We rent exercise equipment to rehabilitation clinics and to patients at home. We need a motor-driven leg trainer with a screen, for patients who pedal from a wheelchair, including those who can't move or control their legs.

1. We need about 400 a year, at a middle price.
2. It turns the legs either way at up to 55 rpm with up to 29 N·m of help, and resists a patient who pedals with up to 25 N·m.
3. Each foot place carries a 12 kg leg, takes shoes up to 105 mm wide, and survives a 1000 N push in a spasm.
4. Foot and calf stay held without the patient's effort. The calf's support stands a knee that falls inward with 100 N.
5. The wheelchair must not roll away: allow for 500 N on each side of it. The place where it is held adjusts by at least 80 mm.
6. The screen turns and tilts by hand, and its height adjusts by at least 50 mm. A stop control is within a seated patient's reach.
7. There is something to hold while pedalling, and it survives a 300 N pull with one hand.
8. One person wheels it through a 700 mm doorway. It weighs under 45 kg and stands under 1.6 m at any setting.
9. No gap between crank and housing reaches 8 mm, so that no finger gets in.
10. It runs on 100–240 V through an IEC 60320 C14 inlet and follows IEC 60601-1. That includes staying on its feet under a level push of 15% of its weight.
11. It is used indoors, knocked about in vans, and wiped with disinfectant between rentals. Our technicians open it and change worn parts with workshop tools.
12. The maker will be a general equipment builder with metal, plastics and assembly shops. It has the usual outside suppliers for castings, mouldings, coatings, textiles, electronics and drive parts.

**Design reasoning**

**Where the drive can go**

At the crank I need 29 N·m and 55 rpm, which is 29 × 5.76 = 167 W. A spasm is a different load: 1000 N on one sole, far out to the side. The motor sets the first load and the bearings and pins set the second, so I size them separately.

A motor on the crank's own axis would be the shortest drive. But a 250 W motor with gearhead and encoder is 194 mm long, and the feet need that room. It goes low in the nose instead, lying across the machine, and a toothed belt runs up to the crank. The nose spreads into two lobes, with the motor and drive board on the right and the supply and brake resistor on the left. Between the feet only a narrow blade remains.

For the blade I compare a central tube, with the pulley beside it, against two plates with the pulley between them. A 45 mm tube and a 28 mm pulley reach 50.5 mm from the middle before any clearance or cover. With two 5 mm plates set 45 mm apart, pulley, bearings and cover all lie within 45.5 mm. Every millimetre here moves the foot outward and lengthens the spasm's lever, so the plates win. They are S235, laser cut and welded to tube, which suits 400 frames a year.

**Letting the leg push back**

A worm gear would give the ratio in one step, but a leg could hardly drive it backwards, and resistance training needs that. I use a 10:1 planetary gearhead and a 5:1 belt with 24 and 120 teeth. A 0.8 N·m motor then gives 0.8 × 50 × 0.85 = 34 N·m at the crank, and 3000 rpm becomes 60 rpm. Belt pull at 29 N·m is 29 / 0.0955 = 304 N. The small pulley's middle hangs 32.5 mm off the gearhead's face, so the gearhead's radial rating must be confirmed before ordering. The motor plate slides in slots and a jack screw tensions the belt.

When the patient drives, the motor generates and a resistor takes the energy. About 105 W reaches it, and a 0.4 K/W heat sink warms by 42 K. A fan blows that heat out through slots in the floor pan. There is no holding brake, so the cranks can still be turned when power is off.

The controller stops at 29 N·m. A separate latching trip on the board cuts the bridge at 14.4 A, which is about 34 N·m. The stop button has two break contacts, one for the relay and one for the gate drivers, so either cuts the motor.

**What a spasm does**

The sole's middle lies 177.5 mm from the machine's centre. Near dead centre the crank can't yield, so the metal takes all 1000 N:

- Pedal bearings, 24 mm apart: the outer one sees 1000 × 96.5 / 24 = 4.0 kN. A 6203 has a static rating of 4.75 kN, so the margin is thin. Wider spacing would push the foot further out.
- Main bearings, 54 mm apart: the nearer one sees 1000 × 204.5 / 54 = 3.8 kN, against 6.6 kN.
- Pedal pin, 15.7 mm at its relief: about 290 MPa, so it is quenched and tempered 42CrMo4, which yields at about 750 MPa.
- Crankshaft, 20 mm at the bearing: about 190 MPa, in the same steel.
- Pedal carrier, 100 × 5 mm at its bend: 83 N·m / 417 mm³ = 199 MPa. S235 would leave little margin, so I take S355.
- Lowest of the three M4 hub screws: 83 N·m over 52 mm, or 1.6 kN, against a proof load of 5.1 kN in class 8.8.

Welded plates never end up quite parallel. Reaming both seats in line after welding would need a large boring machine. I bore each plate singly, weld the frame on a mandrel, and use bearings that align themselves in steel rings. A shim and a wave spring take up the width.

The cranks sit on 1:10 tapers, with keys that set them half a turn apart. A plain clamped bore would be cheaper but would fret under reversing torque. Each hub has an M24 × 1.5 thread for a puller, and a screwed cap keeps it clean. The arm runs 5.5 mm from the cover, and about 6 mm at the top of its sweep. On each side four cover screws lie under that sweep, so their heads sit in wells 5 mm deep. A turned acetal ring, clamped by the screw, fills each well round the head.

**Foot, calf and chair**

The foot shell is injection moulded in ABS. It needs a rim rounded from both sides, ribs and a flange, which forming from sheet wouldn't give. Its walls are 3.5 mm with 2° of draft. With the 4 mm lining beside the ankle, about 120 mm stays clear for the shoe. Screws and rivets are countersunk on the foot's side. Hook-and-loop straps hold the foot.

The calf rest is a flat 7075 stem, 6 mm thick. With the cuff at its highest, a 100 N inward push at 260 mm gives about 175 MPa beside the pivot hole, of the 500 MPa or so at which 7075-T6 yields. A stop screw in a curved slot limits its swing to 30°.

Two bought retractors hook onto the chair. Each sits on a turned post that goes through both walls of the floor tube. At 500 N the post sees 54 MPa, and its 304 stainless yields at about 205 MPa. The 8 mm hook sees 500 × 21 / 50 = 210 MPa, well within 42CrMo4. The floor bar slides out 55 or 110 mm on a row of holes.

**Mast and screen**

The column leans 27° toward the patient. A 40 mm mast slides in it by 35 or 70 mm, which raises the screen by up to 62 mm and leaves 115 mm of overlap. The crossbar is 22 × 2 mm stainless tube. A 300 N pull near its end gives 47 N·m / 577 mm³ = 82 MPa.

The screen stands on an arm with a ball at each end, and one wing knob clamps both. Two separate hinges would need two knobs. The screen and stop leads run inside the column, with slack in an S on the right plate for the mast's travel.

**Covers, assembly and service**

Moulds for covers this large won't pay at 400 sets, so cover, skirt and hood are vacuum formed from ABS and trimmed on a router. Rubber strips close the seams against wiping water, except round the hood.

The frame is welded and coated first, and the floor bar is bolted into it. The pulley goes between the plates with its belt, and the shaft passes through it. Housings, gearmotor and belt tension follow. The floor pan comes up from below with the electrics on it. Then come hood, mast, head and screen, the two housing sides, and last the cranks, pedals and retractors. The price of the narrow blade is that opening a side means pulling its crank.

**Check against the brief**

- 400 a year: the processes suit it. Price: not costed; that takes suppliers' quotes before release.
- 29 N·m and 55 rpm: met on motor figures, 34 N·m and 60 rpm; the gearhead's radial load is to be confirmed. 25 N·m of resistance: to be tested for heat.
- 12 kg leg and 1000 N push: met by calculation at the sole's middle, with the outer pedal bearing only 1.18 times inside its static rating. A push centred about 17 mm further out would use that up, and a shoe under 85 mm wide can stand there. So a stronger outer bearing has to be worked out before release, and then tested.
- 105 mm shoe: met, about 120 mm.
- Foot and calf held: to be tested with patients. 100 N on the calf rest: met in the stem, 175 MPa; its sprung pivot is to be tested.
- Chair pull of 500 N: met in the post and the hook; the retractor's rating is to be confirmed. Adjustment: met, 110 mm.
- Screen height: met, 62 mm. Turn and tilt: friction to be tested. Stop control: on the head, beside the screen's lead; reach to be tried with patients.
- 300 N on the crossbar: met for strength, 82 MPa of about 205 MPa. It is no grab rail: I estimate that a level pull of about 145 N already lifts the nose with the mast down, and less with it up. That could bring the machine down on the patient, so the floor bar needs legs toward the chair that put its feet more than twice as far from the centre of mass (300 / 145 = 2.1); their length with the mast up, and their room between the chair's front wheels, have to be worked out. The model that follows doesn't have these legs yet, and it can't be released without them.
- Stability: not shown with the mast up, since the sum comes too close to 15% for an estimated centre of mass. The nose feet stand 0.26 m from the middle and the floor bar's feet 0.18 m. The centre of mass lies about 0.46 of the way from the first to the second, and the motor draws it about 10 mm to the right. So at the screen's top it takes (0.26 − 0.46 × 0.08 − 0.01) / 1.37 = 15.6% of the weight to tip the machine sideways. With the nose feet at 0.22 m it would take only 14%, which is why the nose bar is 570 mm long. When the floor bar's feet go out on their legs, they must stay 0.18 m from the middle. The centre of mass then lies about 0.3 of the way, which gives (0.26 − 0.3 × 0.08 − 0.01) / 1.37 = 16.5%. Its place is an estimate, so it has to be worked out from weighed parts, and the nose feet moved out if the sum then falls short. After that, this is to be tested with the mast up and down.
- Doorway: met, 600 mm. One person tips it onto two wheels at the nose; the effort is to be tested. Height: met, about 1.37 m with the mast up and the screen at its worst tilt.
- Mass: estimated at 35 kg, to be weighed.
- Knocks in vans: not shown. Shock and vibration tests are needed, above all for the formed covers, the screen's arm and the plugs.
- Finger gap: met, 5.5 to about 6 mm over the cover's face. The floors of the screw wells lie 10.5 mm from the arm, so a ring flush with the cover fills each one. Its screw clamps it, since the sloping walls wouldn't hold a plug. The screw's head lies 0.25 mm under the ring's face, and the floor of its 3 mm socket is 7.5 mm from the arm. Only slits of about 0.3 mm, round the ring and round the head, go deeper. The wells are to be tried with a finger probe.
- Mains inlet: met, a C14 with a 100–240 V supply behind it. The rest of IEC 60601-1: to be tested.
- Cleaning: to be tested on the ABS, at the hood's open seam, round the rings in the screw wells and at the vents in the lobes. The foot and calf straps and the sleeves are of polyurethane-coated fabric, since plain cloth can't be wiped and would need changing between some rentals. The retractors' webbing is still plain and must be ordered coated, and the bare foam of cuff pads and grips needs a closed skin. How the coating lasts, and whether the hook and loop and the new webbing come clean, is to be tested.
- Service: met with workshop tools, among them a puller and, for the riveted foot straps, a drill, though slower than I'd like.

design.py (build123d, millimetres) builds the pieces and their assembly, and ends with product, the parts list, where each made piece names the folder of its shop programs. Part 1 of 4:

FILE: design.py
"""Active-passive leg trainer: a motor-driven leg cycle for a seated patient. x runs from the nose to the patient, whose left is -y."""
import functools
import math

from build123d import *


LEFT, RIGHT = -1, 1
SIDES = (LEFT, RIGHT)
CLEAR = {3: 3.4, 4: 4.5, 5: 5.5, 6: 6.6, 8: 9, 10: 11}  # clearance holes
PITCH = {3: 0.5, 4: 0.7, 5: 0.8, 6: 1, 8: 1.25, 10: 1.5}

# ---- Frame
BASE_Z = 65  # underside of nose bar and spine
NOSE_X, NOSE_BAR, NOSE_FOOT_Y = -431, (40, 30, 2, 570), 260  # width, height, wall, length
SPINE, SPINE_END = (45, 30, 2), -48
DECK_Z, SPINE_START = BASE_Z + NOSE_BAR[1], NOSE_X + NOSE_BAR[0] / 2
PLATE_T, PLATE_IN = 5, SPINE[0] / 2  # the two side plates
PLATE_OUT = PLATE_IN + PLATE_T
PLATE_OUTLINE = [(-480, DECK_Z), (-480, 206, 14), (-345, 206, 40), (-36, 519, 40), (5, 598, 6), (35, 583, 6), (28, 545, 12), (80, 540, 8), (104, 516, 10), (84, 440, 40), (98, 326, 30), (-50, 72, 5), (SPINE_START + 6, 72, 3), (SPINE_START + 6, DECK_Z, 3)]
PLATE_WINDOW = [(-268, 116, 12), (-268, 237, 12), (-140, 365, 20), (4, 262, 20), (-80, 116, 20)]
LEAN, COLUMN_TOP = 27, (112.5, 0, 772)
COLUMN = Location(COLUMN_TOP, (0, LEAN, 0))  # z runs up the column from its top
COLUMN_TUBE, COLUMN_LENGTH, COLUMN_OUTLET = (45, 45, 2), 292, (-255, 20)  # the cables leave by the outlet
WHEEL_AT, WHEEL_D, WHEEL_W, WHEEL_LUG_Y, AXLE_L = (-484, 41), 75, 29, 84, 30  # transport wheels
LUG_T = 8
PAN_T, PAN_BEND = 2, 2  # floor pan
PAN_OUTLINE = [(-514, 90, 2), (-502, 90, 2), (-502, 83, 2), (-450, 83, 2), (-450, 125, 4), (-513, 125, 4), (-498, 268, 45), (-462, 293, 60), (-352, 293, 60), (-311, 264, 50), (-289, 105, 60), (-279, 66, 30), (-250, 44, 40), (-215, 40, 40), (-48, 40, 5)]
PAN_SCREWS = [(NOSE_X, -170), (NOSE_X, -50), (NOSE_X, 50), (NOSE_X, 170), (-345, 0)]
TAB_W, STANDOFF, STANDOFF_STUD, TAB_STANDOFF, FOOT_TOP, NUT_HOLE = 16, 15, 6, 10, 80, 24
CLINCH = {3: 4.2, 4: 7.1}  # holes for self-clinching nuts and standoffs

# ---- Housing
HALF, WALL = 45.5, 3  # half the width of the blade
RIM_Z, SEAM_Z, SEAM_GAP, SPLIT_GAP = 62, 114, 0.5, 0.4
SKIN_FOOT, SKIN_DRAFT = 40, 0.05
# Ribs of the skin, from the front over the top to the rear: place on the centre line, edge radius, two places on the flat side, place on the lobe's arch.
RIBS = [
    ((-529, 40), 0, None, None, (-1, 0)),
    ((-528, 110), 0, None, None, (-0.99, 0.36)),
    ((-515, 177), 0, None, None, (-0.88, 0.69)),
    ((-470, 231), 0, None, None, (-0.55, 0.98)),
    ((-402, 274), 0, None, None, (0.06, 1.04)),
    ((-325, 337), 26, (-301, 297), (-310, 274), (0.43, 0.935)),
    ((-210, 445), 28, (-230, 380), (-249, 310), (0.55, 0.87)),
    ((-90, 557), 24, (-138, 436), (-232, 308), (0.61, 0.835)),
    ((-18, 624), 14, (-95, 455), (-219, 304), (0.655, 0.8)),
    ((6, 650), 9, (-75, 458), (-209, 296), (0.69, 0.775)),
    ((36, 634), 8, (-61, 453), (-202, 287), (0.72, 0.75)),
    ((69, 619), 9, (-50, 444), (-195, 276), (0.75, 0.72)),
    ((64, 597), 9, (-42, 433), (-189, 264), (0.775, 0.695)),
    ((64, 574), 10, (-35, 419), (-183, 250), (0.8, 0.67)),
    ((100, 548), 13, (-27, 400), (-177, 233), (0.825, 0.64)),
    ((144, 490), 14, (-20, 370), (-172, 211), (0.85, 0.605)),
    ((162, 430), 14, (-20, 330), (-168, 185), (0.875, 0.56)),
    ((141, 375), 13, (-33, 285), (-165, 155), (0.91, 0.49)),
    ((79, 268), 12, (-60, 210), (-163, 122), (0.96, 0.38)),
    ((11, 150), 12, (-90, 125), (-162, 82), (1, 0.2)),
    ((-53, 40), 12, (-120, 40), (-162, 40), (1, 0)),
]
LOBE = [(50, -524, -278, 252), (125, -520, -284, 233), (200, -514, -291, 226), (270, -505, -306, 218), (298, -478, -338, 165), (300, -428, -388, 70)]  # y, front, rear, top
NOSE_STEPS = [(0, 0), (0.06, 0.09), (0.16, 0.19), (0.24, 0.27), (0.31, 0.34), (0.38, 0.41), (0.47, 0.49), (0.68, 0.68)]  # a nose rib's way out to the lobe: shares of its fall and of its width
NECK = (-330, -165, 0.66)  # up the column the blade narrows from here to here, to this share
BAND_SEAM = [(-600, SEAM_Z), (-62, SEAM_Z, 45), (116, 420, 30), (200, 490), (300, 490), (300, 0), (-600, 0)]  # seen from the side
NOSE_SEAM = [(-100, SEAM_Z), (-212, SEAM_Z, 40), (-284, 262), (-340, 262), (-340, 0), (-100, 0)]  # seen from the front
HOOD_SEAM = [(-80, 618), (78, 503, 22), (160, 560), (160, 700), (-80, 700)]
HOOD_SCREW_Z, HOOD_CROWN, HOOD_HOLE = 545, 0.3, (COLUMN_TUBE[0] + 1.5, 4)
SHAFT_HOLE = 34
VENT_AT, VENT_D, VENT_PITCH, VENT_FIELD = (-408, 132), 4, 7, (94, 50)
COVER_SCREWS = [(-79, 386), (15, 446), (59, 376), (-35, 316)]
WELL_DEPTH, WELL_FLOOR, WELL_SLOPE, WELL_EDGE = 5, 13, 35, 2.5  # the crank sweeps over these screws, so their heads lie under the cover's face
WELL_RING = (2, 10, 0.35)  # it fills a well round the head: thickness under the head, room for the head, play in the well
SKIRT_SCREWS = [(-89, 82), (-10, 167), (53, 275)]
STUD_ROOM, STUD_AT = 6, (SKIRT_SCREWS[0][0], SKIRT_SCREWS[0][1] - BASE_Z - SPINE[1] / 2)  # the lowest standoffs' studs end in holes in the spine
LOBE_SCREWS = [(122, 140), (192, 139), (220, 84)]  # y and z on the lobe's rear wall: two in the cover, one in the skirt
NOSE_SCREWS = [(73, 130), (165, 130), (52, 84), (200, 84)]  # on its front wall, two in each
BAND_SCREW = (-215, 90)  # x and z, where the blade runs into the lobe
JOINT_STRIP, REAR_STRIP_Z, HOOD_FRONT = (14, 1.5), 100, -35  # rubber strips close the seams from inside: width and thickness
RAIL_NOTCH, INLET_NOTCH = (21.5, 94), (36, 130)  # half width and top

# ---- Floor bar
RAIL, RAIL_START = (40, 25, 2), -325
RAIL_Z = BASE_Z + SPINE[2] + RAIL[1] / 2
RAIL_HOLES = [-300 + 55 * k for k in range(5)]  # the rail is set 55 or 110 longer by them
RAIL_BOLTS, RAIL_WASHER = RAIL_HOLES[2::2], (38, 6)  # the washers bridge the spine's thin floor
RAIL_STRIP = (20, 8, 265)  # the tapped flat bar in the rail
BAR_X, BAR_LENGTH, BAR_FOOT_Y = 199, 390, 180
BAR_BOTTOM, BAR_TOP = RAIL_Z - RAIL[1] / 2, RAIL_Z + RAIL[1] / 2
TRAY_PLAN = [(-40, -238, 20), (42, -204, 24), (42, 204, 24), (-40, 238, 20)]  # at its floor
TRAY_DRAFT, TRAY_EDGE, TRAY_SCREW_Y, TRAY_GAP = 6, 9, (-110, 0, 110), -27
ARCH_R, ARCH_Z, BAR_COVER_T = 65, 37.5, 2.5
POST_Y, POST_D, POST_H, POST_SPIGOT, POST_TAP = 150, 22, 20, 16, 22  # the spigot is welded into both walls of the tube
SWIVEL = {LEFT: -1, RIGHT: -9}  # each retractor is lined up with its strap, then bolted tight
SPOOL_AT, SPOOL_R, SPOOL_CORE, CASE_R, CASE_W = (74, 34), 19, 12, 31, 88
TIE_W, TIE_T, TIE_GATHERED, TIE_RUN, TIE_DROP, TIE_SLOPE, TIE_LOOP = 38, 1.5, (12, 4.5), 36, 52, 50, 6.5  # the loop is the whole width, folded in three
HOOK_D, EYE_R, HOOK_R, HOOK_SHANK, HOOK_TURN, HOOK_TIP, HOOK_SLOPE = 8, 13, 21, 68, 165, 45, 18

# ---- Drive: 10:1 gearhead and 5:1 toothed belt
CRANK_X, CRANK_Z, CRANK_R, CRANK_ANGLE = -10, 381, 90, 13
CRANK = Location((CRANK_X, 0, CRANK_Z), (0, -CRANK_ANGLE, 0))
MOTOR_X, MOTOR_Z, GEAR_RATIO = -413, 152, 10
BELT_PITCH, BELT_W, BELT_BACK, PITCH_LINE = 5, 25, 1.7, 0.57  # HTD 5M
BIG_TEETH, SMALL_TEETH, GAP_D, GAP_DEPTH, TIP_R = 120, 24, 3.3, 2.15, 0.45
BIG_R, SMALL_R = (teeth * BELT_PITCH / math.tau - PITCH_LINE for teeth in (BIG_TEETH, SMALL_TEETH))
PULLEY_W, PULLEY_WEB, PULLEY_RIM, PULLEY_HUB, PULLEY_HOLES = 28, 8, 79, (44, -16, 10), (6, 51, 40)  # the hub: its diameter, left and right face
SEAT_D, JOURNAL_D, COLLAR_D, KEY, KEY_L, KEY_Y = 25, 20.01, 34, (8, 7), 22, -4  # journals k5; key DIN 6885
SHAFT_NUT, FINE_PITCH = (38, 7), 1.5  # KM5 clamps the pulley against the collar
NUT_RUN = PULLEY_HUB[2] - 2 * FINE_PITCH  # where its thread runs out
KEY_SEAT, KEYWAY, MAGNET = SEAT_D / 2 - 4, SEAT_D / 2 + 3.3, (6, 3)
BEARING_Y, MAIN_BEARING = 20, (20, 55, 14, 28.5)  # BE20, a deep groove bearing that aligns itself to a welded frame: bore, outside, width, inner ring
BALL_ROW = (33.5, 8)  # pitch circle and ball
ALIGNING_RING = (44, 1)  # its steel ring: the bore at its faces, and how far it stands out on each side
RING_IN, RING_OUT = BEARING_Y - ALIGNING_RING[1], BEARING_Y + MAIN_BEARING[2] + ALIGNING_RING[1]
BEARING_PLAY, BEARING_PACK = 0.02, 1  # H7 seats; a shim on the left and a wave spring on the right take up the weldment's width
PILOT_D, HOUSING_FLANGE, HOUSING_PCD, HOUSING_H = 64, (87, 5), 75, 14  # the shaft nut's socket passes the pilot hole
TAPER, TAPER_Y, SHAFT_END = 0.1, 38, 56.5  # the cranks are drawn onto 1:10 tapers
CRANK_BOLT = (1, 15, 21)  # a bicycle's, M8: pitch, length and flange
CRANK_KEY, CRANK_KEY_L, CRANK_KEY_Y, CRANK_KEY_SEAT, CRANK_KEYWAY = (4, 4), 12, 49, 6.8, 11  # the keys set them half a turn apart
MOTOR_PLATE, MOTOR_SLOTS, MOTOR_TRAVEL, MOTOR_FLANGE, MOTOR_HOLE = (132, 104), (108, 80), 8, 22, 90
GEAR_D, GEAR_L, GEAR_PILOT, GEAR_PCD, GEAR_SHAFT, GEAR_KEY = 80, 70, 60, 76, 16, 5
GEAR_KEYWAY = GEAR_SHAFT / 2 + 2.3
MOTOR_Y, MOTOR_L, ENCODER = PLATE_OUT + PLATE_T, 100, (60, 24)
SMALL_FLANGE, SMALL_L, LEAD_IN = (44, 2), 36, 0.5
JACK_X, JACK_Y = -330, 40
INDEX_R, INDEX_ANGLE, INDEX_SCREW = 86, 125, 12
INDEX_AT = (CRANK_X + INDEX_R * math.cos(math.radians(INDEX_ANGLE)), CRANK_Z + INDEX_R * math.sin(math.radians(INDEX_ANGLE)))

# ---- Cranks and pedals; a pedal's x runs to the heel and its z up from the sole
CRANK_HUB, CRANK_BOSS, ARM_W, CRANK_FLUTE, CRANK_EDGE = 34, 30, (24, 18), (50, 9, 2), 1.5
CRANK_IN, CRANK_OUT, CRANK_GAP = 40, 70, 5.5  # the arm runs this close to the cover: under 8, no finger gets in
CRANK_T, ARM_T = CRANK_OUT - CRANK_IN, CRANK_OUT - HALF - CRANK_GAP
PULLER_THREAD, PULLER_TAP = 24, 10  # M24 x 1.5 for a cycle crank puller; the cap screws into it
CRANK_RECESS = (PULLER_THREAD - FINE_PITCH, 12.5)  # for the crank bolt's head: diameter and depth
CAP_D, CAP_T = 30, 2.5
CAP_SPIGOT, CAP_BORE, CAP_RELIEF = 8.3, 17, (2.15, 21.7)  # the relief: its width and diameter
PRESS = 0.02  # of the pedals' outer rings and of dowels in aluminium
PIN_COLLAR, PIN_FLATS, PIN_RELIEF, PIN_SCREW, PIN_TAP, SHAFT_TAP = 25, 22, (15.7, 4, 1.5), 6, 14, 19  # the relief: its diameter, length and corner radius
PIN_MARK = (1.5, 1.1)  # on the left pin's collar: its place and width
PEDAL_THREAD = 18  # M18 x 1.5, left-handed on the left, for a foot 100 mm out from the crank
PEDAL_TILT = {LEFT: 32, RIGHT: 42}
PEDAL_BEARING, RING_EDGE = (17, 40, 12, 24.4), 0.6  # 6203, C0 4.75 kN: a spasm of 1000 N on the sole puts 4 kN on the outer one
HUB_Y, HUB_D, HUB_L, HUB_SPAN, HUB_SHOULDER, SPACER_D = 75, 46, 36.5, 24, 35, 23
HUB_FLANGE, HUB_FLAT, HUB_SCREWS = (63, 7), 24.5, (55, 3, 270)  # the flat passes under the shell's shelf; the screws: their circle, count and first angle
HUB_WINDOW, END_WASHER = 38.5, (24, 5, 13.5)  # the wall plate's opening; the washer in it: diameter, thickness and countersink
CARRIER_Y, CARRIER_T, CARRIER_BEND, CARRIER_W = 92, 5, 7.5, 100
SOLE_Z, SOLE_T, SHELL_WALL, SHELL_DRAFT, SHELL_EDGE = -80, 4, 3.5, 2, 10
SHELL_IN, SHELL_OUT, TOE, HEEL, TOE_R, HEEL_R = 112.5, 242.5, -156, 140, 28, 44  # 121 is clear for a man's shoe
SHELL_MID, SOLE_UNDER = (SHELL_IN + SHELL_OUT) / 2, SOLE_Z - SOLE_T
TOE_LIP, RIM_R = -69, 1.6  # the rim is rounded from both sides
INNER_RIM = [(-145, -46), (-134, 2), (-130, 21), (-112, 23), (-60, 28), (0, 33), (100, 42), (200, 51)]  # control points from the toe's lip to the heel, seen from the side
OUTER_RIM = [(-140, -68), (-125, -64), (-105, -58), (-75, -50), (-39, -39), (0, -36.5), (100, -30), (200, -24)]
RIM_BLEND = [(70, 0), (92, 0), (110, 0), (124, 0), (145, 0.17), (178, 0.5), (211, 0.83), (232, 1), (248, 1), (270, 1)]  # across the shell: y, and the outer rim's share
SHELF, SHELF_DROP, SHELF_T = (-50, 86, 98), 3, 3  # the inner wall's flange: lower end, rear end, edge; it lies this far under the rim
SOLE_SCREWS, SOLE_SINK, SOLE_EDGE = [(x, y) for x in (-75, 50) for y in (140, 211)], 9, 223
SOLE_RIBS, RIB_H, RIB_ROOT = (142, SHELL_MID, 213), 4, 1
CARRIER_SIDE = [(-50, -70, 8), (-72, 22, 12), (72, 36, 12), (72, -4, 20), (50, -70, 8)]
WALL_SCREW_Z, WALL_SINK = 15, 9.6
WALL_SCREWS = [(x, WALL_SCREW_Z) for x in (-54, 35)]
WALL_PLATE, WALL_PLATE_T, WALL_PLATE_EDGE = [(-69, 22, 4), (-99, -30, 10), (-76, -58, 10), (-20, -70, 30), (95, -70, 5), (91, 34, 4)], 4, 2.5  # lines the inner wall beside the ankle
PIVOT, PIVOT_D, PIVOT_HOLE = (55, 15), 8, 22  # the calf rest's; a socket reaches its nut through the shell
FOOT_STRAPS = {"toe": ((6, -55), 48, 108), "instep": ((74, -56), 20, 86)}  # rivet, forward lean, rise
WEB_T = 2
STRAP_W, STRAP_BEND, STRAP_CROWN, STRAP_LAP = 34, 36, 64, WEB_T + 0.1
STRAP_SLOT, SLOT_RISE, STRAP_TAIL = (41, 6.5), 16, 10  # a strap leaves the foot's room by a slot this far up from its rivet
RIVET_D, RIVET_HEAD, RIVET_SINK, RIVET_WASHER = 4, 7.5, 8.1, (4.3, 12, 1)  # heads are sunk on the foot's side, and washers lie outside
STEM_LEAN, STEM_W, STEM_T, STEM_L, STEM_RANGE, STEM_STOP = 12, 24, 6, 228, (-18, 12), (30, 10)  # the stop is a screw's head: its radius and size
WASHER_T, FRICTION_WASHER = 1.6, (8.4, 24, 2)
STEM_Y = CARRIER_Y - FRICTION_WASHER[2]  # the stem's outer face
SLIDE_PIN, SLIDE_SCREW, SLIDE_TRAVEL, CUFF_Z, EAR_X, EAR_D = 163, 189, 30, 230, 24, 32
CUFF_H, CUFF_T, CUFF_FLAT, CUFF_R, CUFF_TURN, CUFF_TAIL, CUFF_CORNER, PAD_T = 68, 3, 60, 24, 55, 14, 11, 6
KNOB_D, KNOB_T = 22, 7
SLEEVE, SLEEVE_T, SLEEVE_Z, SLEEVE_L, WRAP_W, WRAP_T, WRAP_Z, WRAP_LAYS = (45, 21), 4, 44, 131, 50, 1.2, (50, 118), 9
SLEEVE_Y = STEM_Y - STEM_T + SLEEVE[1] / 2 - SLEEVE_T

# ---- Mast, head and screen
MAST, MAST_LOW, MAST_HIGH, HEAD_SCREWS = (40, 40, 3), -185, 120, (86, 107)
MAST_HOLES = [-170 + 35 * k for k in range(5)]  # the mast is set 35 or 70 higher by them
MAST_SCREWS = MAST_HOLES[2::2]
MAST_AT = COLUMN * Pos(MAST[0] / 2 - COLUMN_TUBE[0] / 2 + COLUMN_TUBE[2], 0, 0)  # drawn against the column's front wall
NUT_STRIP, MAST_STRIP, HEAD_STRIP = (14, 6), (MAST_LOW, -20), (76, MAST_HIGH)  # tapped strips, welded into the mast's ends
BAR_AT, CROSSBAR, GRIP_D, PLUG_T = (-2, 40), (22, 2, 456), 33, 9
BAR_HOLE = (BAR_AT[0], BAR_AT[1] + 0.25, CROSSBAR[0] + 0.5)  # the crossbar lies on the floor of its holes for welding
HEAD_W, HEAD_EDGE, HEAD_FOOT, SOCKET_PLAY = 50, 5, 63, 0.8
HEAD_AT = MAST_AT * Pos(-SOCKET_PLAY / 2, 0, 0)
HEAD_TAPS = {3: 8, 4: 9}  # depth of thread by size
HEAD_SLOPE, BALL_SEAT, NUT_ROOM, CABLE_WAY = 15, (-70, 152), (24, 18), (25, -6, 136)  # the cable way: diameter, x, top
HEAD_POCKET, HEAD_POCKET_DEPTH = [(-83, 104, 6), (-28, 104, 6), (-28, 126, 6), (2, 126, 6), (2, 160, 6), (-83, 138, 6)], 44
LID_T, LID_SCREWS, STOP_AT, LEAD_AT = 2, [(-92, 121), (11, 145)], (-15, 143), (-73, 117)  # the screen's lead stays a palm's width off the stop button
LEAD_SOCKET, LEAD_ELBOW = (8, 5), 14  # M8 connectors: the thread, the socket's height, and that of the cable where it leaves the plug
BALL_PLATE, BALL_SCREWS = (58, 40, 3), (42, 27)
BALL_D, BALL_RISE, BALL_NECK, BALL_FLANGE, BALL_STUD, BALL_RELIEF = 38, 30, 14, (26, 4.5), 17, (2.65, 7.8)
BALL_PIN = (10, 3, 3.2)  # keeps the stud from turning: its radius, size and depth
BALL_END = BALL_RISE + BALL_D / 2 - 0.5
ARM_SPAN, ARM_END, ARM_D, ARM_GAP, ARM_NOTCH, ARM_BOLT, ARM_POCKET, ARM_CORNER = 165, 14, 50, 5, (8, 12), 107, (117, 28, 15), 13
CUP_D, CUP_RELIEF, NUT_SLOT = BALL_D + 0.05, (24, 19.5), (13.2, 2.5)  # the cups wedge on their rims, and a slot holds the nut
ARM_FLUTE, ARM_FLUTE_ANGLE, ARM_FLUTE_END = (10, 1.5), 33, 20  # two flutes leave a spine on each half: the ball's diameter and depth, off the crown, short of each cup
GUIDE_AT, GUIDE_DEPTH = (60, 18.5), 7  # each half's pin slides in the other half
SCREEN_YAW, SCREEN_TILT = -25, 10
SCREEN_W, SCREEN_LOW, SCREEN_HIGH, SCREEN_FRONT, BEZEL_T, BEZEL_LIP = 240, -45, 143, 88, 22, 6
SCREEN_MID = (SCREEN_LOW + SCREEN_HIGH) / 2
PICTURE, PANEL, PANEL_LAP, BEZEL_EDGE, SENSOR_Z = (210, 146), (218, 156, 6), 2.5, 2, SCREEN_HIGH - 10
CASE_T, CASE_BEND, CASE_BACK, CHEEK_TIP = 2, 2.5, (-18, 90), -54
CASE_SCREW_X, CHEEK_SCREWS, CLIP, CLIP_Y, CORNER_PAD, CORNER_PAD_Y = 75, (-4, 34, 110), (28, 18, 8), 75, (24, 10, 2), 100
CASE_DOUBLER = (60, -14, 50, 3)  # behind the ball: width, lower and upper edge, thickness
CASE_KNEE = SCREEN_FRONT - BEZEL_T - 4
COMPUTER, COMPUTER_HOLES, COMPUTER_AT, SPEAKER_AT, CASE_LEAD, SOCKETS_Y, SOCKET_SCREW = (100, 66, 1.6), (92, 58), (-10, 52), (-90, 45), (62, 45), 48, 24

# ---- Electrics
SUPPLY, SUPPLY_FAN, SUPPLY_AT, SUPPLY_HOLES = (86, 130, 43), (60, 16), (-364, -175), (60, 100)
BOARD, BOARD_CORNER, BOARD_AT, BOARD_HOLES, BOARD_T, BOARD_RISE = (84, 150), 3, (-366, 125), (75, 141), 2, 6
INLET_X, INLET_Z, INLET_BODY, INLET_DEPTH, INLET_SCREW = -518, 90, (48, 28), 32, 30
PLUGS = {"supply": (33, -54), "resistor": (33, 14), "motor": (33, 50), "encoder": (-20, 66), "index": (-6, -67), "screen": (-24, -50), "stop": (-24, -67), "fan": (-35.5, -50), "cut-out": (-28, -59)}  # on the drive board
BOOT_WALL, BOOT_HOLE = 1.2, (10, -7)  # the inlet's boot; its hole as seen from the front
EARTH_AT, FRAME_EARTH = (-485, -50), (-471, MOTOR_Z)
SINK, SINK_AT, SINK_HOLES, SINK_SLOTS, FAN_T = (60, 100), (-370, -72), 50, (4, 8, 54, 10.5), 25  # the brake's heat is blown out through the pan: its slots' count, width, length and pitch
RESISTOR, RESISTOR_FOOT, RESISTOR_HOLES, RESISTOR_Z, CUT_OUT_Z = (38, 25, 12), 2, 30, 62, 28  # SOT-227; heights on the heat sink
CROSSING, CROSSING_D = (-290, 125), 20  # the leads pass both plates through grommets
HARNESS_CLIPS, MAINS_CLIPS = [(-262 + 70 * k, 279 + 70 * k) for k in range(3)], [(NOSE_X + 10, y) for y in (-95, -180)]
CLIP_FOOT, CLIP_LANES = 1.5, (-11, -16.2, -20.3)
# The column's leads lie in an S on the right plate, clear of the belt, and pay out as the mast is raised
SLACK_LOOP = ((-36, 35, -365), (-22, 35, -341), (-7, 35, -316), (-22, 35, -298), (-48, 31, -295), (-66, 16, -278), (-50, 2, -258))


# ======== Helpers
def sin(degrees):
    return math.sin(math.radians(degrees))


def cos(degrees):
    return math.cos(math.radians(degrees))


def tan(degrees):
    return math.tan(math.radians(degrees))


def aim(origin, way, x_dir=None):
    """The place whose z points this way."""
    return Plane(origin=origin, x_dir=x_dir, z_dir=way).location


def outward(x, y, z, side):
    """The place at y from the middle on that side, with its z pointing out."""
    return aim((x, side * y, z), (0, side, 0), (1, 0, 0))


def grid(width, height):
    return [(x * width / 2, y * height / 2) for x in (-1, 1) for y in (-1, 1)]


def ring(diameter, count, start=0):
    return [(diameter / 2 * cos(start + 360 * k / count), diameter / 2 * sin(start + 360 * k / count)) for k in range(count)]


def outline(corners, grow=0):
    """A face through corners (x, y), or (x, y, radius) where they are rounded."""
    with BuildSketch(mode=Mode.PRIVATE) as sketch:
        Polygon(*[c[:2] for c in corners], align=None)
        for c in corners:
            if len(c) > 2:
                fillet(sketch.vertices().sort_by_distance(c[:2])[0], c[2])
        if grow:
            offset(amount=grow, kind=Kind.INTERSECTION)
    face = sketch.sketch.faces()[0]
    return face if face.normal_at().Z > 0 else -face


def prism(plane, face, start=-700, end=700):
    return Solid.extrude(plane.offset(start) * face, plane.z_dir * (end - start))


def band(start, heading, moves, thickness):
    """The section of a bent strip. Its middle line runs by moves: a length, or (angle to the left, radius)."""
    at, edges = Vector(*start), ([], [])
    normal = lambda angle: Vector(-sin(angle), cos(angle))
    for move in moves:
        if isinstance(move, tuple):
            turn, radius = move[0], math.copysign(move[1], move[0])
            centre = at + normal(heading) * radius
            for found, off in zip(edges, (thickness / 2, -thickness / 2)):
                found.append(Edge.make_three_point_arc(*(centre + normal(heading + turn * k / 2) * (off - radius) for k in range(3))))
            heading += turn
            at = centre - normal(heading) * radius
        else:
            to = at + Vector(cos(heading), sin(heading)) * move
            for found, off in zip(edges, (thickness / 2, -thickness / 2)):
                found.append(Edge.make_line(at + normal(heading) * off, to + normal(heading) * off))
            at = to
    face = Face(Wire([*edges[0], Edge.make_line(edges[0][-1] @ 1, edges[1][-1] @ 1), *edges[1][::-1], Edge.make_line(edges[1][0] @ 0, edges[0][0] @ 0)]))
    return face if face.normal_at().Z > 0 else -face


def fold_moves(points, radius, thickness):
    """Start, heading and moves of a strip whose middle line runs through points and is bent to this inner radius."""
    legs = [Vector(*b) - Vector(*a) for a, b in zip(points, points[1:])]
    ways = [math.degrees(math.atan2(v.Y, v.X)) for v in legs]
    turns = [0, *((b - a + 180) % 360 - 180 for a, b in zip(ways, ways[1:])), 0]
    middle, moves = radius + thickness / 2, []
    for k, leg in enumerate(legs):
        moves += [leg.length - middle * (tan(abs(turns[k]) / 2) + tan(abs(turns[k + 1]) / 2)), (turns[k + 1], middle)]
    return points[0], ways[0], moves[:-1]


def folded(points, radius, thickness):
    return band(*fold_moves(points, radius, thickness), thickness)


def turned(profile):
    """A solid of revolution about z through (radius, z) corners."""
    return Solid.revolve(Plane.XZ * outline(profile), 360, Axis.Z)


def rod(diameter, start, end, place=Location()):
    return Solid.make_cylinder(diameter / 2, end - start, Plane.XY.offset(start)).moved(place)


def drill(diameter, places, start=-1, end=300):
    """Holes through the piece in work, at (x, y) or along the z of places."""
    add([rod(diameter, start, end, p if isinstance(p, Location) else Pos(*p)) for p in places], mode=Mode.SUBTRACT)


def box_tube(width, height, wall, start, end, plane):
    with BuildSketch(mode=Mode.PRIVATE) as section:
        RectangleRounded(width, height, 2 * wall)
        RectangleRounded(width - 2 * wall, height - 2 * wall, wall, mode=Mode.SUBTRACT)
    return prism(plane, section.sketch.face(), start, end)


def slab(x, y, z):
    """A box between three pairs of coordinates."""
    return Solid.make_box(abs(x[1] - x[0]), abs(y[1] - y[0]), abs(z[1] - z[0]), Plane((min(x), min(y), min(z))))


def mirrored(piece):
    with BuildPart() as other:
        add(piece)
        mirror(about=Plane.XZ, mode=Mode.REPLACE)
    return other.part


# ======== The housing's skin
def spline_points(net, per=4):
    """Points on the cubic B-spline over a row of control points."""
    net, points = [net[0] * 2 - net[1], *net, net[-1] * 2 - net[-2]], []
    for k in range((len(net) - 3) * per + 1):
        i = min(k // per, len(net) - 4)
        t = k / per - i
        points.append((net[i] * (1 - t) ** 3 + net[i + 1] * (3 * t ** 3 - 6 * t * t + 4) + net[i + 2] * (1 + 3 * t + 3 * t * t - 3 * t ** 3) + net[i + 3] * t ** 3) / 6)
    return points


def rib(k):
    """Control points from the centre line over the blade's edge and side to the tip of the left lobe."""
    (x, z), edge, middle, blend, (across, up) = RIBS[k]
    lobe = [Vector((x0 + x1 + across * (x1 - x0)) / 2, -y, SKIN_FOOT + up * (top - SKIN_FOOT)) for y, x0, x1, top in LOBE]
    rim = Vector(x, 0, z)
    if not edge:
        run = lobe[1] - rim
        return [rim + Vector(run.X * f, run.Y * g, run.Z * f) for f, g in NOSE_STEPS] + lobe[1:]
    before, after = (Vector(RIBS[i][0][0], 0, RIBS[i][0][1]) for i in (k - 1, min(k + 1, len(RIBS) - 1)))
    way = (rim - before).normalized() + (after - rim).normalized() if k < len(RIBS) - 1 else Vector(0, 0, -1)
    inward = Vector(way.Z, 0, -way.X).normalized()
    corner = rim + inward * HALF * SKIN_DRAFT + Vector(0, -HALF, 0)
    flat, middle, blend = corner + inward * edge, Vector(middle[0], -HALF, middle[1]), Vector(blend[0], -HALF, blend[1])
    return [rim, rim + (corner - rim) * (1 - edge / HALF), corner, flat, flat + (middle - flat) * min(0.5, 22 / (middle - flat).length), middle, blend, Vector(lobe[0].X, -HALF, lobe[0].Z), *lobe[1:]]


def necked(point):
    column = Plane(COLUMN)
    share = min(max(((point - column.origin).dot(column.z_dir) - NECK[0]) / (NECK[1] - NECK[0]), 0), 1.2)
    return Vector(point.X, point.Y * (1 - (1 - NECK[2]) * share ** 2), point.Z)


@functools.cache
def skin_sections(wall=0):
    """Sections from the centre line outward; with a wall, those of the room inside, which runs past the open sides."""
    if not wall:
        return [[necked(p) for p in spline_points(list(row))] for row in zip(*(spline_points(rib(k)) for k in range(len(RIBS))))]
    rows = skin_sections()
    last_row, last = len(rows) - 1, len(rows[0]) - 1

    def inside(j, i):
        along, across = rows[j][min(i + 1, last)] - rows[j][max(i - 1, 0)], rows[min(j + 1, last_row)][i] - rows[max(j - 1, 0)][i]
        p = rows[j][i] + along.cross(across).normalized() * wall
        return Vector(p.X, 1 if j == 0 else rows[j][i].Y + wall if j == last_row else p.Y, SKIN_FOOT - 1 if i in (0, last) else p.Z)

    return [[inside(j, i) for i in range(last + 1)] for j in range(last_row + 1)]


@functools.cache
def skin(wall=0):
    """The left half of the housing as one solid."""
    return Solid.make_loft([Wire([Edge.make_spline(row, parameters=list(range(len(row)))), Edge.make_line(row[-1], row[0])]) for row in skin_sections(wall)])


@functools.cache
def half_shell():
    with BuildPart(mode=Mode.PRIVATE) as shell:
        add(skin())
        add(slab((-600, 300), (-400, -SPLIT_GAP), (RIM_Z, 700)), mode=Mode.INTERSECT)
        add(skin(WALL), mode=Mode.SUBTRACT)
    return shell.part


def grey_zone(grow):
    return prism(Plane.XZ, outline(BAND_SEAM, grow)).fuse(prism(Plane.YZ, outline(NOSE_SEAM, grow)))


@functools.cache
def on_skin(start, way, side=LEFT):
    """The place where a line meets the left skin, or its mirror image on the right; its z points out."""
    point, normal = skin().find_intersection_points(Axis(start, way))[0]
    point, normal = (Vector(v.X, -side * v.Y, v.Z) for v in (point, normal))
    return aim(point, normal, Vector(0, 0, 1).cross(normal))


def tab_seats(side=LEFT):
    """The screws that hold cover and skirt to the floor pan's tabs."""
    lines = [((300, -y, z), (-1, 0, 0)) for y, z in LOBE_SCREWS] + [((-600, -y, z), (1, 0, 0)) for y, z in NOSE_SCREWS] + [((BAND_SCREW[0], -400, BAND_SCREW[1]), (0, 1, 0))]
    return [on_skin(*line, side) for line in lines]


@functools.cache
def hood_seat():
    """The hood screw's place on the centre line."""
    at = Plane(on_skin((300, -0.1, HOOD_SCREW_Z), (-1, 0, 0)))
    return aim((at.origin.X, 0, HOOD_SCREW_Z), (at.z_dir.X, 0, at.z_dir.Z), (0, 1, 0))


def vent_holes():
    """Staggered rows in a field with round ends."""
    width, height = VENT_FIELD
    rows = [((k + row % 2 / 2) * VENT_PITCH, row * VENT_PITCH * cos(30)) for row in range(-3, 4) for k in range(-7, 8)]
    return [(VENT_AT[0] + x, VENT_AT[1] + z) for x, z in rows if math.hypot(max(abs(x) - (width - height) / 2, 0), z) <= height / 2]


def screw_wells(wall=0, high=20):
    """The hollows for the cover screws, up to this height over the cover's face; with a wall, the cups round them."""
    floor, low = WELL_FLOOR / 2 + wall * tan(45 - WELL_SLOPE / 2), -WELL_DEPTH - wall
    well = turned([(0, low), (floor, low, WELL_EDGE + wall), (floor + (high - low) * tan(WELL_SLOPE), high), (0, high)])
    return [well.moved(aim((x, -HALF, z), (0, LEFT, 0), (-1, 0, 0))) for x, z in COVER_SCREWS]


@functools.cache
def make_left_cover():
    with BuildPart() as cover:
        add(half_shell())
        add([grey_zone(SEAM_GAP), prism(Plane.XZ, outline(HOOD_SEAM, SEAM_GAP))], mode=Mode.SUBTRACT)
        add(screw_wells(WALL, -WALL / 2))
        add(screw_wells(), mode=Mode.SUBTRACT)
        fillet(cover.edges(Select.NEW), WALL)
        drill(CLEAR[5] + 0.5, [outward(x, HALF, z, LEFT) for x, z in COVER_SCREWS], -10, 10)
        drill(SHAFT_HOLE, [outward(CRANK_X, HALF, CRANK_Z, LEFT)], -10, 10)
        drill(CLEAR[4] + 0.5, [seat for seat in tab_seats() if seat.position.Z > SEAM_Z], -10, 10)
    return cover.part


def make_right_cover():
    return mirrored(make_left_cover())


def make_well_ring():
    """It fills a well flush with the cover, so that no finger gets in under the crank; the well's screw clamps it."""
    seat, room, play = WELL_RING
    edge = lambda z: WELL_FLOOR / 2 + z * tan(WELL_SLOPE) - play
    with BuildPart() as filler:
        add(turned([(CLEAR[5] / 2, 0), (room / 2, 0), (edge(1.2), 1.2), (edge(WELL_DEPTH), WELL_DEPTH, 0.5), (room / 2, WELL_DEPTH), (room / 2, seat), (CLEAR[5] / 2, seat)]))
    return filler.part


@functools.cache
def make_left_skirt():
    with BuildPart() as skirt:
        add(half_shell())
        add(grey_zone(-SEAM_GAP), mode=Mode.INTERSECT)
        add([slab(run, (-half, half), (0, top)) for run, (half, top) in (((-100, 50), RAIL_NOTCH), ((-600, -450), INLET_NOTCH))], mode=Mode.SUBTRACT)
        drill(VENT_D, [outward(x, LOBE[3][0], z, LEFT) for x, z in vent_holes()], -10, 50)
        drill(CLEAR[4] + 0.5, [outward(x, HALF, z, LEFT) for x, z in SKIRT_SCREWS] + [seat for seat in tab_seats() if seat.position.Z < SEAM_Z], -10, 10)
    return skirt.part


def make_right_skirt():
    return mirrored(make_left_skirt())


@functools.cache
def left_strip():
    """It is bonded behind the seam of cover and skirt, and makes one shell of them."""
    width, thickness = JOINT_STRIP
    with BuildPart() as strip:
        add(skin(WALL))
        add(slab((-600, 300), (-400, -width / 2 - 0.2), (RIM_Z, 700)), mode=Mode.INTERSECT)
        add(grey_zone(width / 2), mode=Mode.INTERSECT)
        add([grey_zone(-width / 2), skin(WALL + thickness)], mode=Mode.SUBTRACT)
    return strip.part


def centre_strip(run, low):
    """A T section, bonded to the left shell: the right shell laps its flange and squeezes its web, which is 1 thick when free."""
    width, thickness = JOINT_STRIP
    with BuildPart() as strip:
        add(skin())
        add(slab(run, (-width / 2, 1), (low, 700)), mode=Mode.INTERSECT)
        add([prism(Plane.XZ, outline(HOOD_SEAM, SEAM_GAP)), skin(WALL + thickness), slab((-600, 300), (-width, -SPLIT_GAP), (RIM_Z, 700)) - skin(WALL)], mode=Mode.SUBTRACT)
        mirror(about=Plane.XZ)
    return strip.part


def hood_body(wall):
    """The top of the skin, both sides, in the column's frame."""
    half = (skin(wall) & slab((-130 - wall, 200), (-100, 0), (440 - wall, 700))).solid()
    return half.fuse(half.mirror(Plane.XZ)).solid().moved(COLUMN.inverse())


def make_hood():
    with BuildPart() as hood:
        add(hood_body(0))
        add(prism(Plane.XZ, outline(HOOD_SEAM, -SEAM_GAP)).moved(COLUMN.inverse()), mode=Mode.INTERSECT)
        add(hood_body(WALL), mode=Mode.SUBTRACT)
        with BuildSketch():
            RectangleRounded(HOOD_HOLE[0], *HOOD_HOLE)
        extrude(amount=-200, mode=Mode.SUBTRACT)
        drill(CLEAR[4] + 0.5, [COLUMN.inverse() * hood_seat()], -10, 10)
    return hood.part


# ======== Frame
def make_nose_bar():
    width, height, wall, length = NOSE_BAR
    with BuildPart() as bar:
        add(box_tube(width, height, wall, -length / 2, length / 2, Plane.XZ))
        drill(CLEAR[10], [(0, side * NOSE_FOOT_Y) for side in SIDES], -height, 0)
        drill(3.3, [(0, y) for x, y in PAN_SCREWS if x == NOSE_X], -height, 0)
        drill(3.3, [(x - NOSE_X, y) for x, y in MAINS_CLIPS], 0, height)
    return bar.part


def make_spine():
    with BuildPart() as spine:
        add(box_tube(*SPINE, SPINE_START, SPINE_END, Plane.YZ))
        drill(CLEAR[8], [(x, 0) for x in RAIL_BOLTS], -SPINE[1], 0)
        drill(3.3, [p for p in PAN_SCREWS if p[0] != NOSE_X], -SPINE[1], 0)
        drill(STUD_ROOM, [outward(STUD_AT[0], 0, STUD_AT[1], RIGHT)], -SPINE[0])
    return spine.part


def plate_threads():
    """Tapped holes of a side plate by size; both plates are the same."""
    return {4: SKIRT_SCREWS + HARNESS_CLIPS + [(INDEX_AT[0] + INDEX_SCREW, INDEX_AT[1]), FRAME_EARTH],
            5: COVER_SCREWS + [(CRANK_X + x, CRANK_Z + z) for x, z in ring(HOUSING_PCD, 4, 20)] + [(MOTOR_X + x, MOTOR_Z + z) for x, z in grid(*MOTOR_SLOTS)]}


def make_side_plate():
    with BuildPart() as plate:
        with BuildSketch():
            add(outline(PLATE_OUTLINE))
            add(outline(PLATE_WINDOW), mode=Mode.SUBTRACT)
            with Locations((MOTOR_X, MOTOR_Z)):
                SlotCenterToCenter(MOTOR_TRAVEL, MOTOR_HOLE, mode=Mode.SUBTRACT)
        extrude(amount=PLATE_T)
        drill(PILOT_D, [(CRANK_X, CRANK_Z)])
        drill(8.5, [INDEX_AT])
        drill(CROSSING_D, [CROSSING])
        for size, places in plate_threads().items():
            drill(size, places)
    return plate.part


def make_column():
    with BuildPart() as column:
        add(box_tube(*COLUMN_TUBE, -COLUMN_LENGTH, 0, Plane.XY))
        drill(CLEAR[6], [aim((0, 0, z), (-1, 0, 0)) for z in MAST_SCREWS], 0)
        drill(COLUMN_OUTLET[1], [aim((0, 0, COLUMN_OUTLET[0]), (-1, 0, 0))], 0)
    return column.part


def make_wheel_lug():
    reach, top = NOSE_X - NOSE_BAR[0] / 2 - WHEEL_AT[0], DECK_Z - WHEEL_AT[1]
    with BuildPart() as lug:
        extrude(outline([(reach, top - 4), (reach - 14, top - 4, 6), (-17, 4, 12), (-4, -16, 12), (14, -10, 12), (reach, top - 26)]), LUG_T)
        drill(8, [(0, 0)])
    return lug.part


def make_jack_lug():
    with BuildPart() as lug:
        extrude(outline([(PLATE_OUT - JACK_Y, -13), (10, -13, 8), (10, 13, 8), (PLATE_OUT - JACK_Y, 13)]), LUG_T)
        drill(6, [(0, 0)])
    return lug.part


def make_hood_strap():
    with BuildPart() as strap:
        with BuildSketch():
            Rectangle(2 * PLATE_IN, 16)
        extrude(amount=PLATE_T)
        drill(4, [(0, 0)])
    return strap.part


def pan_tab(seat):
    """A tab that stands square to a cover screw: the upright plane through it, and the points of its folded middle line in that plane."""
    at = Plane(seat)
    middle = at.origin - at.z_dir * (WALL + TAB_STANDOFF + PAN_T / 2)
    plane = Plane((middle.X, middle.Y, 0), x_dir=(at.z_dir.X, at.z_dir.Y, 0), z_dir=-at.x_dir)
    lean, floor = math.degrees(math.asin(at.z_dir.Z)), BASE_Z - PAN_T / 2
    root = (middle.Z - floor) * tan(lean)
    return plane, [(root - 9, floor), (root, floor), (-9 * sin(lean), middle.Z + 9 * cos(lean))]


def make_floor_pan():
    floor, front = BASE_Z - PAN_T / 2, INLET_X + PAN_T / 2
    seats, (count, width, length, pitch) = tab_seats(LEFT) + tab_seats(RIGHT), SINK_SLOTS
    tabs, relief = [pan_tab(seat) for seat in seats], lambda root: outline([(root - 6, 50), (root + 60, 50), (root + 60, 70), (root - 6, 70)])
    with BuildPart() as pan:
        add(prism(Plane.XY, outline(PAN_OUTLINE + [(x, -y, r) for x, y, r in PAN_OUTLINE[::-1]]), BASE_Z - PAN_T, BASE_Z))
        add(prism(Plane.XZ, folded([(front + 10, floor), (front, floor), (front, INLET_Z + 22)], PAN_BEND, PAN_T), -INLET_SCREW - 8, INLET_SCREW + 8))
        add([prism(plane, relief(points[1][0]), -TAB_W / 2 - 2.5, TAB_W / 2 + 2.5) for plane, points in tabs], mode=Mode.SUBTRACT)
        add([prism(plane, folded(points, PAN_BEND, PAN_T), -TAB_W / 2, TAB_W / 2) for plane, points in tabs])
        drill(CLINCH[4], seats, -WALL - TAB_STANDOFF - PAN_T - 1, -WALL)
        add(slab((INLET_X - 1, INLET_X + PAN_T + 1), (-INLET_BODY[0] / 2, INLET_BODY[0] / 2), (INLET_Z - INLET_BODY[1] / 2, INLET_Z + INLET_BODY[1] / 2)), mode=Mode.SUBTRACT)
        drill(CLINCH[3], [aim((INLET_X, side * INLET_SCREW, INLET_Z), (1, 0, 0)) for side in SIDES], -1, 5)
        for size, places in ((NUT_HOLE, [(NOSE_X, side * NOSE_FOOT_Y) for side in SIDES]), (RAIL_WASHER[0] + 3, [(x, 0) for x in RAIL_BOLTS]), (CLEAR[4], PAN_SCREWS + supply_holes() + sink_holes()), (CLEAR[3], board_holes()), (4, [EARTH_AT])):
            drill(size, places, 0, BASE_Z)
        with BuildSketch(Plane.XY.offset(BASE_Z)):
            with Locations(SINK_AT), GridLocations(pitch, 0, count, 1):
                SlotOverall(length, width, rotation=90)
        extrude(amount=-PAN_T, mode=Mode.SUBTRACT)
    return pan.part


def sink_holes():
    return [(SINK_AT[0] + x, SINK_AT[1] + y) for x, y in grid(SINK_HOLES, SINK_HOLES)]


def supply_holes():
    return [(SUPPLY_AT[0] + x, SUPPLY_AT[1] + y) for x, y in grid(*SUPPLY_HOLES)]


def board_holes():
    return [(BOARD_AT[0] + x, BOARD_AT[1] + y) for x, y in grid(*BOARD_HOLES)]


# ======== Floor bar and tie-downs
def make_rail():
    with BuildPart() as rail:
        add(box_tube(*RAIL, RAIL_START, BAR_X - RAIL[0] / 2, Plane.YZ))
        drill(CLEAR[8], [(x, 0) for x in RAIL_HOLES], -RAIL[1], 0)
    return rail.part


def make_rail_strip():
    width, thickness, length = RAIL_STRIP
    with BuildPart() as strip:
        add(slab((RAIL_START, RAIL_START + length), (-width / 2, width / 2), (0, thickness)))
        drill(8, [(x, 0) for x in RAIL_HOLES])
    return strip.part


def make_rail_washer():
    with BuildPart() as disc:
        add(rod(RAIL_WASHER[0], 0, RAIL_WASHER[1]))
        drill(CLEAR[8], [(0, 0)])
    return disc.part


def make_floor_tube():
    with BuildPart() as tube:
        add(box_tube(*RAIL, -BAR_LENGTH / 2, BAR_LENGTH / 2, Plane.XZ))
        drill(CLEAR[10], [(0, side * BAR_FOOT_Y) for side in SIDES], -RAIL[1], 0)
        drill(3.3, [(0, y) for y in TRAY_SCREW_Y], -RAIL[1], 0)
        drill(POST_SPIGOT, [(0, side * POST_Y) for side in SIDES], -RAIL[1])
    return tube.part


def make_retractor_post():
    spigot, foot, tapped = POST_SPIGOT / 2 - 0.1, 0.5 - RAIL[1], POST_H - POST_TAP
    with BuildPart() as post:
        add(turned([(0, foot), (spigot - 0.5, foot), (spigot, foot + 0.5), (spigot, 0), (POST_D / 2, 0), (POST_D / 2, POST_H - 0.5), (POST_D / 2 - 0.5, POST_H),
                    (5, POST_H), (5, tapped), (4.25, tapped), (4.25, tapped - 5), (0, tapped - 7.5)]))
    return post.part


def tray_body(wall):
    """The tray as a solid, or with a wall the room in it."""
    with BuildPart(mode=Mode.PRIVATE) as body:
        extrude(Plane.XY.offset(BAR_BOTTOM - WALL + wall) * outline(TRAY_PLAN, -wall * (1 / cos(TRAY_DRAFT) - tan(TRAY_DRAFT))), 55, taper=-TRAY_DRAFT)
        fillet(body.edges().group_by(Axis.Z)[0], TRAY_EDGE - wall)
    return body.part


def arch(radius):
    return rod(2 * radius, -300, 300, aim((0, 0, ARCH_Z), (0, 1, 0), (0, 0, -1)))


def rail_gap(reach, corner=3.5):
    return outline([(-70, -RAIL_NOTCH[0]), (reach, -RAIL_NOTCH[0], corner), (reach, RAIL_NOTCH[0], corner), (-70, RAIL_NOTCH[0])])


def make_bar_tray():
    with BuildPart() as tray:
        add(tray_body(0))
        add(arch(ARCH_R), mode=Mode.INTERSECT)
        add([tray_body(WALL), prism(Plane.XY, rail_gap(TRAY_GAP), 0, 200)], mode=Mode.SUBTRACT)
        drill(NUT_HOLE, [(0, side * BAR_FOOT_Y) for side in SIDES], 0, BAR_BOTTOM + 1)
        drill(CLEAR[4], [(0, y) for y in TRAY_SCREW_Y], 0, BAR_BOTTOM + 1)
    return tray.part


def bar_cover_underside():
    with BuildSketch(mode=Mode.PRIVATE) as plan:
        add(outline(TRAY_PLAN, 1.5))
        add(rail_gap(TRAY_GAP - 6, 2), mode=Mode.SUBTRACT)
        with Locations(*[(0, side * POST_Y) for side in SIDES]):
            Circle(POST_D / 2 + 1, mode=Mode.SUBTRACT)
    return (arch(ARCH_R).faces().filter_by(GeomType.CYLINDER)[0] & prism(Plane.XY, plan.sketch.face(), BAR_BOTTOM, 200)).face()


def make_bar_cover():
    with BuildPart() as cover:
        thicken(bar_cover_underside(), BAR_COVER_T)
    return cover.part


TIE_TURNS, TIE_BEND, TIE_RETURN, TIE_SEWN, TIE_EASE, TIE_FOLD = 7, 10, 28, 12, 6, 38  # the fold runs this far up from the loop
TIE_START = (SPOOL_AT[0], SPOOL_AT[1] - SPOOL_R)
TIE_KNEE = Vector(TIE_START[0] + TIE_RUN + TIE_BEND * sin(TIE_SLOPE), 0, TIE_START[1] - TIE_BEND * (1 - cos(TIE_SLOPE)))
TIE_END = TIE_KNEE + Vector(cos(TIE_SLOPE), 0, -sin(TIE_SLOPE)) * TIE_DROP - Vector(sin(TIE_SLOPE), 0, cos(TIE_SLOPE)) * (TIE_LOOP + TIE_GATHERED[1] / 2)  # the middle of its loop
EYE_LIP, EYE_TURN, EYE_BACK = 48, 277, 60  # the end lies along the neck and shuts the eye to 0.5; then round the eye, and back onto the shank


def hook_path():
    """From the eye's end to the tip. The eye's top is the origin, and the shank runs along x."""
    centre, start = Vector(EYE_R, 0, 0), EYE_BACK / 2
    eye = [centre + Vector(cos(a), sin(a), 0) * EYE_R for a in (start + EYE_TURN, 180, start)]
    curl, back = (centre + Vector(cos(a), sin(a), 0) * 2 * EYE_R for a in (start + EYE_TURN, start))
    lip = [curl - Vector(cos(start + EYE_TURN - a), sin(start + EYE_TURN - a), 0) * EYE_R for a in (EYE_LIP, EYE_LIP / 2, 0)]
    neck = [eye[2], back + Vector(-sin(EYE_BACK / 2), -cos(EYE_BACK / 2), 0) * EYE_R, back + Vector(0, -EYE_R, 0)]
    knee = neck[2] + Vector(HOOK_SHANK, 0, 0)
    bow = [knee + Vector(sin(a), 0, cos(a) - 1) * HOOK_R for a in (0, HOOK_TURN / 2, HOOK_TURN)]
    return Wire([Edge.make_three_point_arc(*lip), Edge.make_three_point_arc(*eye), Edge.make_three_point_arc(*neck), Edge.make_line(neck[2], knee), Edge.make_three_point_arc(*bow),
                 Edge.make_line(bow[2], bow[2] + Vector(cos(HOOK_TURN), 0, -sin(HOOK_TURN)) * HOOK_TIP)])


def make_hook():
    path = hook_path()
    with BuildPart() as hook:
        with BuildSketch(Plane(path @ 0, z_dir=path % 0)):
            Circle(HOOK_D / 2)
        sweep(path=path)
    return hook.part

# ======== Crank drive
def make_bearing_housing():
    bore, seat, end = (MAIN_BEARING[1] + BEARING_PLAY) / 2, RING_OUT + BEARING_PACK - PLATE_OUT, RING_IN - PLATE_OUT
    flange, thick, boss, pilot = HOUSING_FLANGE[0] / 2, HOUSING_FLANGE[1], PILOT_D / 2, PILOT_D / 2 - 0.02
    with BuildPart() as housing:
        add(turned([(bore + 0.5, end), (pilot - 0.5, end), (pilot, end + 0.5), (pilot, 0), (flange - 0.5, 0), (flange, 0.5), (flange, thick - 0.5), (flange - 0.5, thick), (boss, thick),
                    (boss, HOUSING_H - 1), (boss - 1, HOUSING_H), (19, HOUSING_H), (19, seat), (bore, seat), (bore, end + 0.5)]))
        drill(CLEAR[5], ring(HOUSING_PCD, 4))
    return housing.part


def taper_radius(y):
    return (MAIN_BEARING[0] - (y - TAPER_Y) * TAPER) / 2


def shaft_profile():
    journal, seat, collar = JOURNAL_D / 2, SEAT_D / 2 - 0.01, PULLEY_HUB[1]
    tip = [(journal, BEARING_Y), (journal, TAPER_Y - 0.1), (taper_radius(SHAFT_END - 0.5), SHAFT_END - 0.5), (taper_radius(SHAFT_END) - 0.5, SHAFT_END), (0, SHAFT_END)]
    middle = [(seat, -BEARING_Y), (seat, 1 - BEARING_Y), (COLLAR_D / 2, 1 - BEARING_Y), (COLLAR_D / 2, collar), (seat, collar), (seat, BEARING_Y - 0.5), (seat - 0.5, BEARING_Y)]
    return [(r, -z) for r, z in tip[::-1]] + middle + tip


def key_seats():
    """Side of the shaft, place along it, floor, key and length."""
    return [(RIGHT, KEY_Y, KEY_SEAT, KEY, KEY_L)] + [(side, side * CRANK_KEY_Y, CRANK_KEY_SEAT, CRANK_KEY, CRANK_KEY_L) for side in SIDES]


def make_crankshaft():
    with BuildPart() as shaft:
        add(turned(shaft_profile()))
        for side, along, floor, (width, height), length in key_seats():
            with BuildSketch(Plane((side * floor, 0, along), x_dir=(0, 0, 1), z_dir=(side, 0, 0))):
                SlotOverall(length, width)
            extrude(amount=height, mode=Mode.SUBTRACT)
        for side in SIDES:
            add(turned([(0, 1), (4, 1), (4, -SHAFT_TAP), (3.5, -SHAFT_TAP), (3.5, -SHAFT_TAP - 5), (0, -SHAFT_TAP - 7)]).moved(aim((0, 0, side * SHAFT_END), (0, 0, side))), mode=Mode.SUBTRACT)
    return shaft.part


def make_pulley_flange():
    with BuildPart() as flange:
        add(rod(SMALL_FLANGE[0], 0, SMALL_FLANGE[1]))
        drill(CLEAR[5], [(0, 0)])
    return flange.part


def make_motor_plate():
    length, height = MOTOR_PLATE
    knee = length / 2 + PLATE_T * 1.5
    with BuildPart() as plate:
        extrude(outline([(-length / 2, -height / 2, 12), (length / 2, -height / 2, 6), (length / 2, height / 2, 6), (-length / 2, height / 2, 12)]), PLATE_T)
        add(prism(Plane.XZ, folded([(length / 2 - 5, PLATE_T / 2), (knee + 1, PLATE_T / 2), (knee + 1, MOTOR_FLANGE + 6)], PLATE_T, PLATE_T), -15, 15))
        with BuildSketch():
            with Locations(*grid(*MOTOR_SLOTS)):
                SlotCenterToCenter(MOTOR_TRAVEL, CLEAR[5])
        extrude(amount=PLATE_T, mode=Mode.SUBTRACT)
        drill(GEAR_PILOT + 0.3, [(0, 0)])
        drill(CLEAR[6], ring(GEAR_PCD, 4, 45))
    return plate.part


def crank_outline():
    with BuildSketch(mode=Mode.PRIVATE) as arm:
        Circle(CRANK_HUB / 2)
        Polygon((0, -ARM_W[0] / 2), (CRANK_R, -ARM_W[1] / 2), (CRANK_R, ARM_W[1] / 2), (0, ARM_W[0] / 2), align=None)
        with Locations((CRANK_R, 0)):
            Circle(CRANK_BOSS / 2)
        fillet(arm.vertices().filter_by(lambda v: 5 < v.X < CRANK_R and abs(v.Y) > 5), 12)
    return arm.sketch.face()


def make_crank():
    with BuildPart() as crank:
        add([prism(Plane.XY, crank_outline(), CRANK_T - ARM_T, CRANK_T), rod(CRANK_HUB - 2, 0, CRANK_T - ARM_T)])
        chamfer(crank.faces().sort_by(Axis.Z)[-1].edges(), CRANK_EDGE)
        with BuildSketch(Plane.XY.offset(CRANK_T)):
            with Locations((CRANK_R / 2 + 2, 0)):
                SlotOverall(*CRANK_FLUTE[:2])
        extrude(amount=-CRANK_FLUTE[2], mode=Mode.SUBTRACT)
        add(turned([(0, 0), (taper_radius(CRANK_IN) + LEAD_IN, 0), (taper_radius(CRANK_IN + LEAD_IN), LEAD_IN), (taper_radius(CRANK_OUT), CRANK_T), (0, CRANK_T)]), mode=Mode.SUBTRACT)
        add(slab((0, CRANK_KEYWAY), (-CRANK_KEY[0] / 2, CRANK_KEY[0] / 2), (0, CRANK_T)), mode=Mode.SUBTRACT)
        drill(CRANK_RECESS[0], [(0, 0)], CRANK_T - CRANK_RECESS[1])
        drill(PULLER_THREAD, [(0, 0)], CRANK_T - PULLER_TAP)
        chamfer(crank.edges(Select.NEW).group_by(Axis.Z)[-1], LEAD_IN)
        drill(PEDAL_THREAD, [(CRANK_R, 0)])
    return crank.part


def make_left_crank():
    """The same crank, tapped left-handed."""
    return make_crank()


def make_crank_cap():
    """It keeps the puller thread clean, and is screwed in finger-tight."""
    spigot, (relief, core) = PULLER_THREAD / 2, CAP_RELIEF
    with BuildPart() as cap:
        add(turned([(0, 0), (CAP_BORE / 2, 0), (CAP_BORE / 2, -CAP_SPIGOT), (spigot - 0.8, -CAP_SPIGOT), (spigot, 0.8 - CAP_SPIGOT), (spigot, -relief), (core / 2, -relief), (core / 2, 0),
                    (CAP_D / 2, 0), (CAP_D / 2, CAP_T - 1), (CAP_D / 2 - 1, CAP_T), (0, CAP_T)]))
    return cap.part


# ======== Pedals
def pin_profile():
    """The collar bears on the crank; the relief is rounded, and so is the journal's root."""
    neck, journal, thread, collar = HUB_Y - CRANK_OUT, PEDAL_BEARING[0] / 2 - 0.01, PEDAL_THREAD / 2, PIN_COLLAR / 2
    end, shoulder, (core, relief, corner) = neck + HUB_SPAN + PEDAL_BEARING[2] - 0.3, PIN_FLATS / 2 - 0.2, PIN_RELIEF
    tap, pilot = PIN_SCREW / 2, (PIN_SCREW - PITCH[PIN_SCREW]) / 2
    return [(0, -ARM_T + 0.5), (thread - 1, -ARM_T + 0.5), (thread, -ARM_T + 1.5), (thread, -relief), (core / 2, -relief + 1.5, corner), (core / 2, 0, corner), (collar, 0), (collar, neck - 1), (shoulder, neck - 1), (shoulder, neck),
            (journal, neck, RING_EDGE), (journal, end - 0.5), (journal - 0.5, end), (tap, end), (tap, end - PIN_TAP), (pilot, end - PIN_TAP), (pilot, end - PIN_TAP - 4.5), (0, end - PIN_TAP - 6)]


def make_pedal_pin():
    with BuildPart() as pin:
        add(turned(pin_profile()))
        add([slab((side * PIN_FLATS / 2, side * PIN_COLLAR), (-PIN_COLLAR, PIN_COLLAR), (0, HUB_Y - CRANK_OUT)) for side in SIDES], mode=Mode.SUBTRACT)
    return pin.part


def make_left_pedal_pin():
    """A groove round the collar tells its left-hand thread."""
    with BuildPart() as pin:
        add(make_pedal_pin())
        add(washer(PIN_COLLAR - 1, PIN_COLLAR + 1, PIN_MARK[1]).moved(Pos(0, 0, PIN_MARK[0])), mode=Mode.SUBTRACT)
    return pin.part
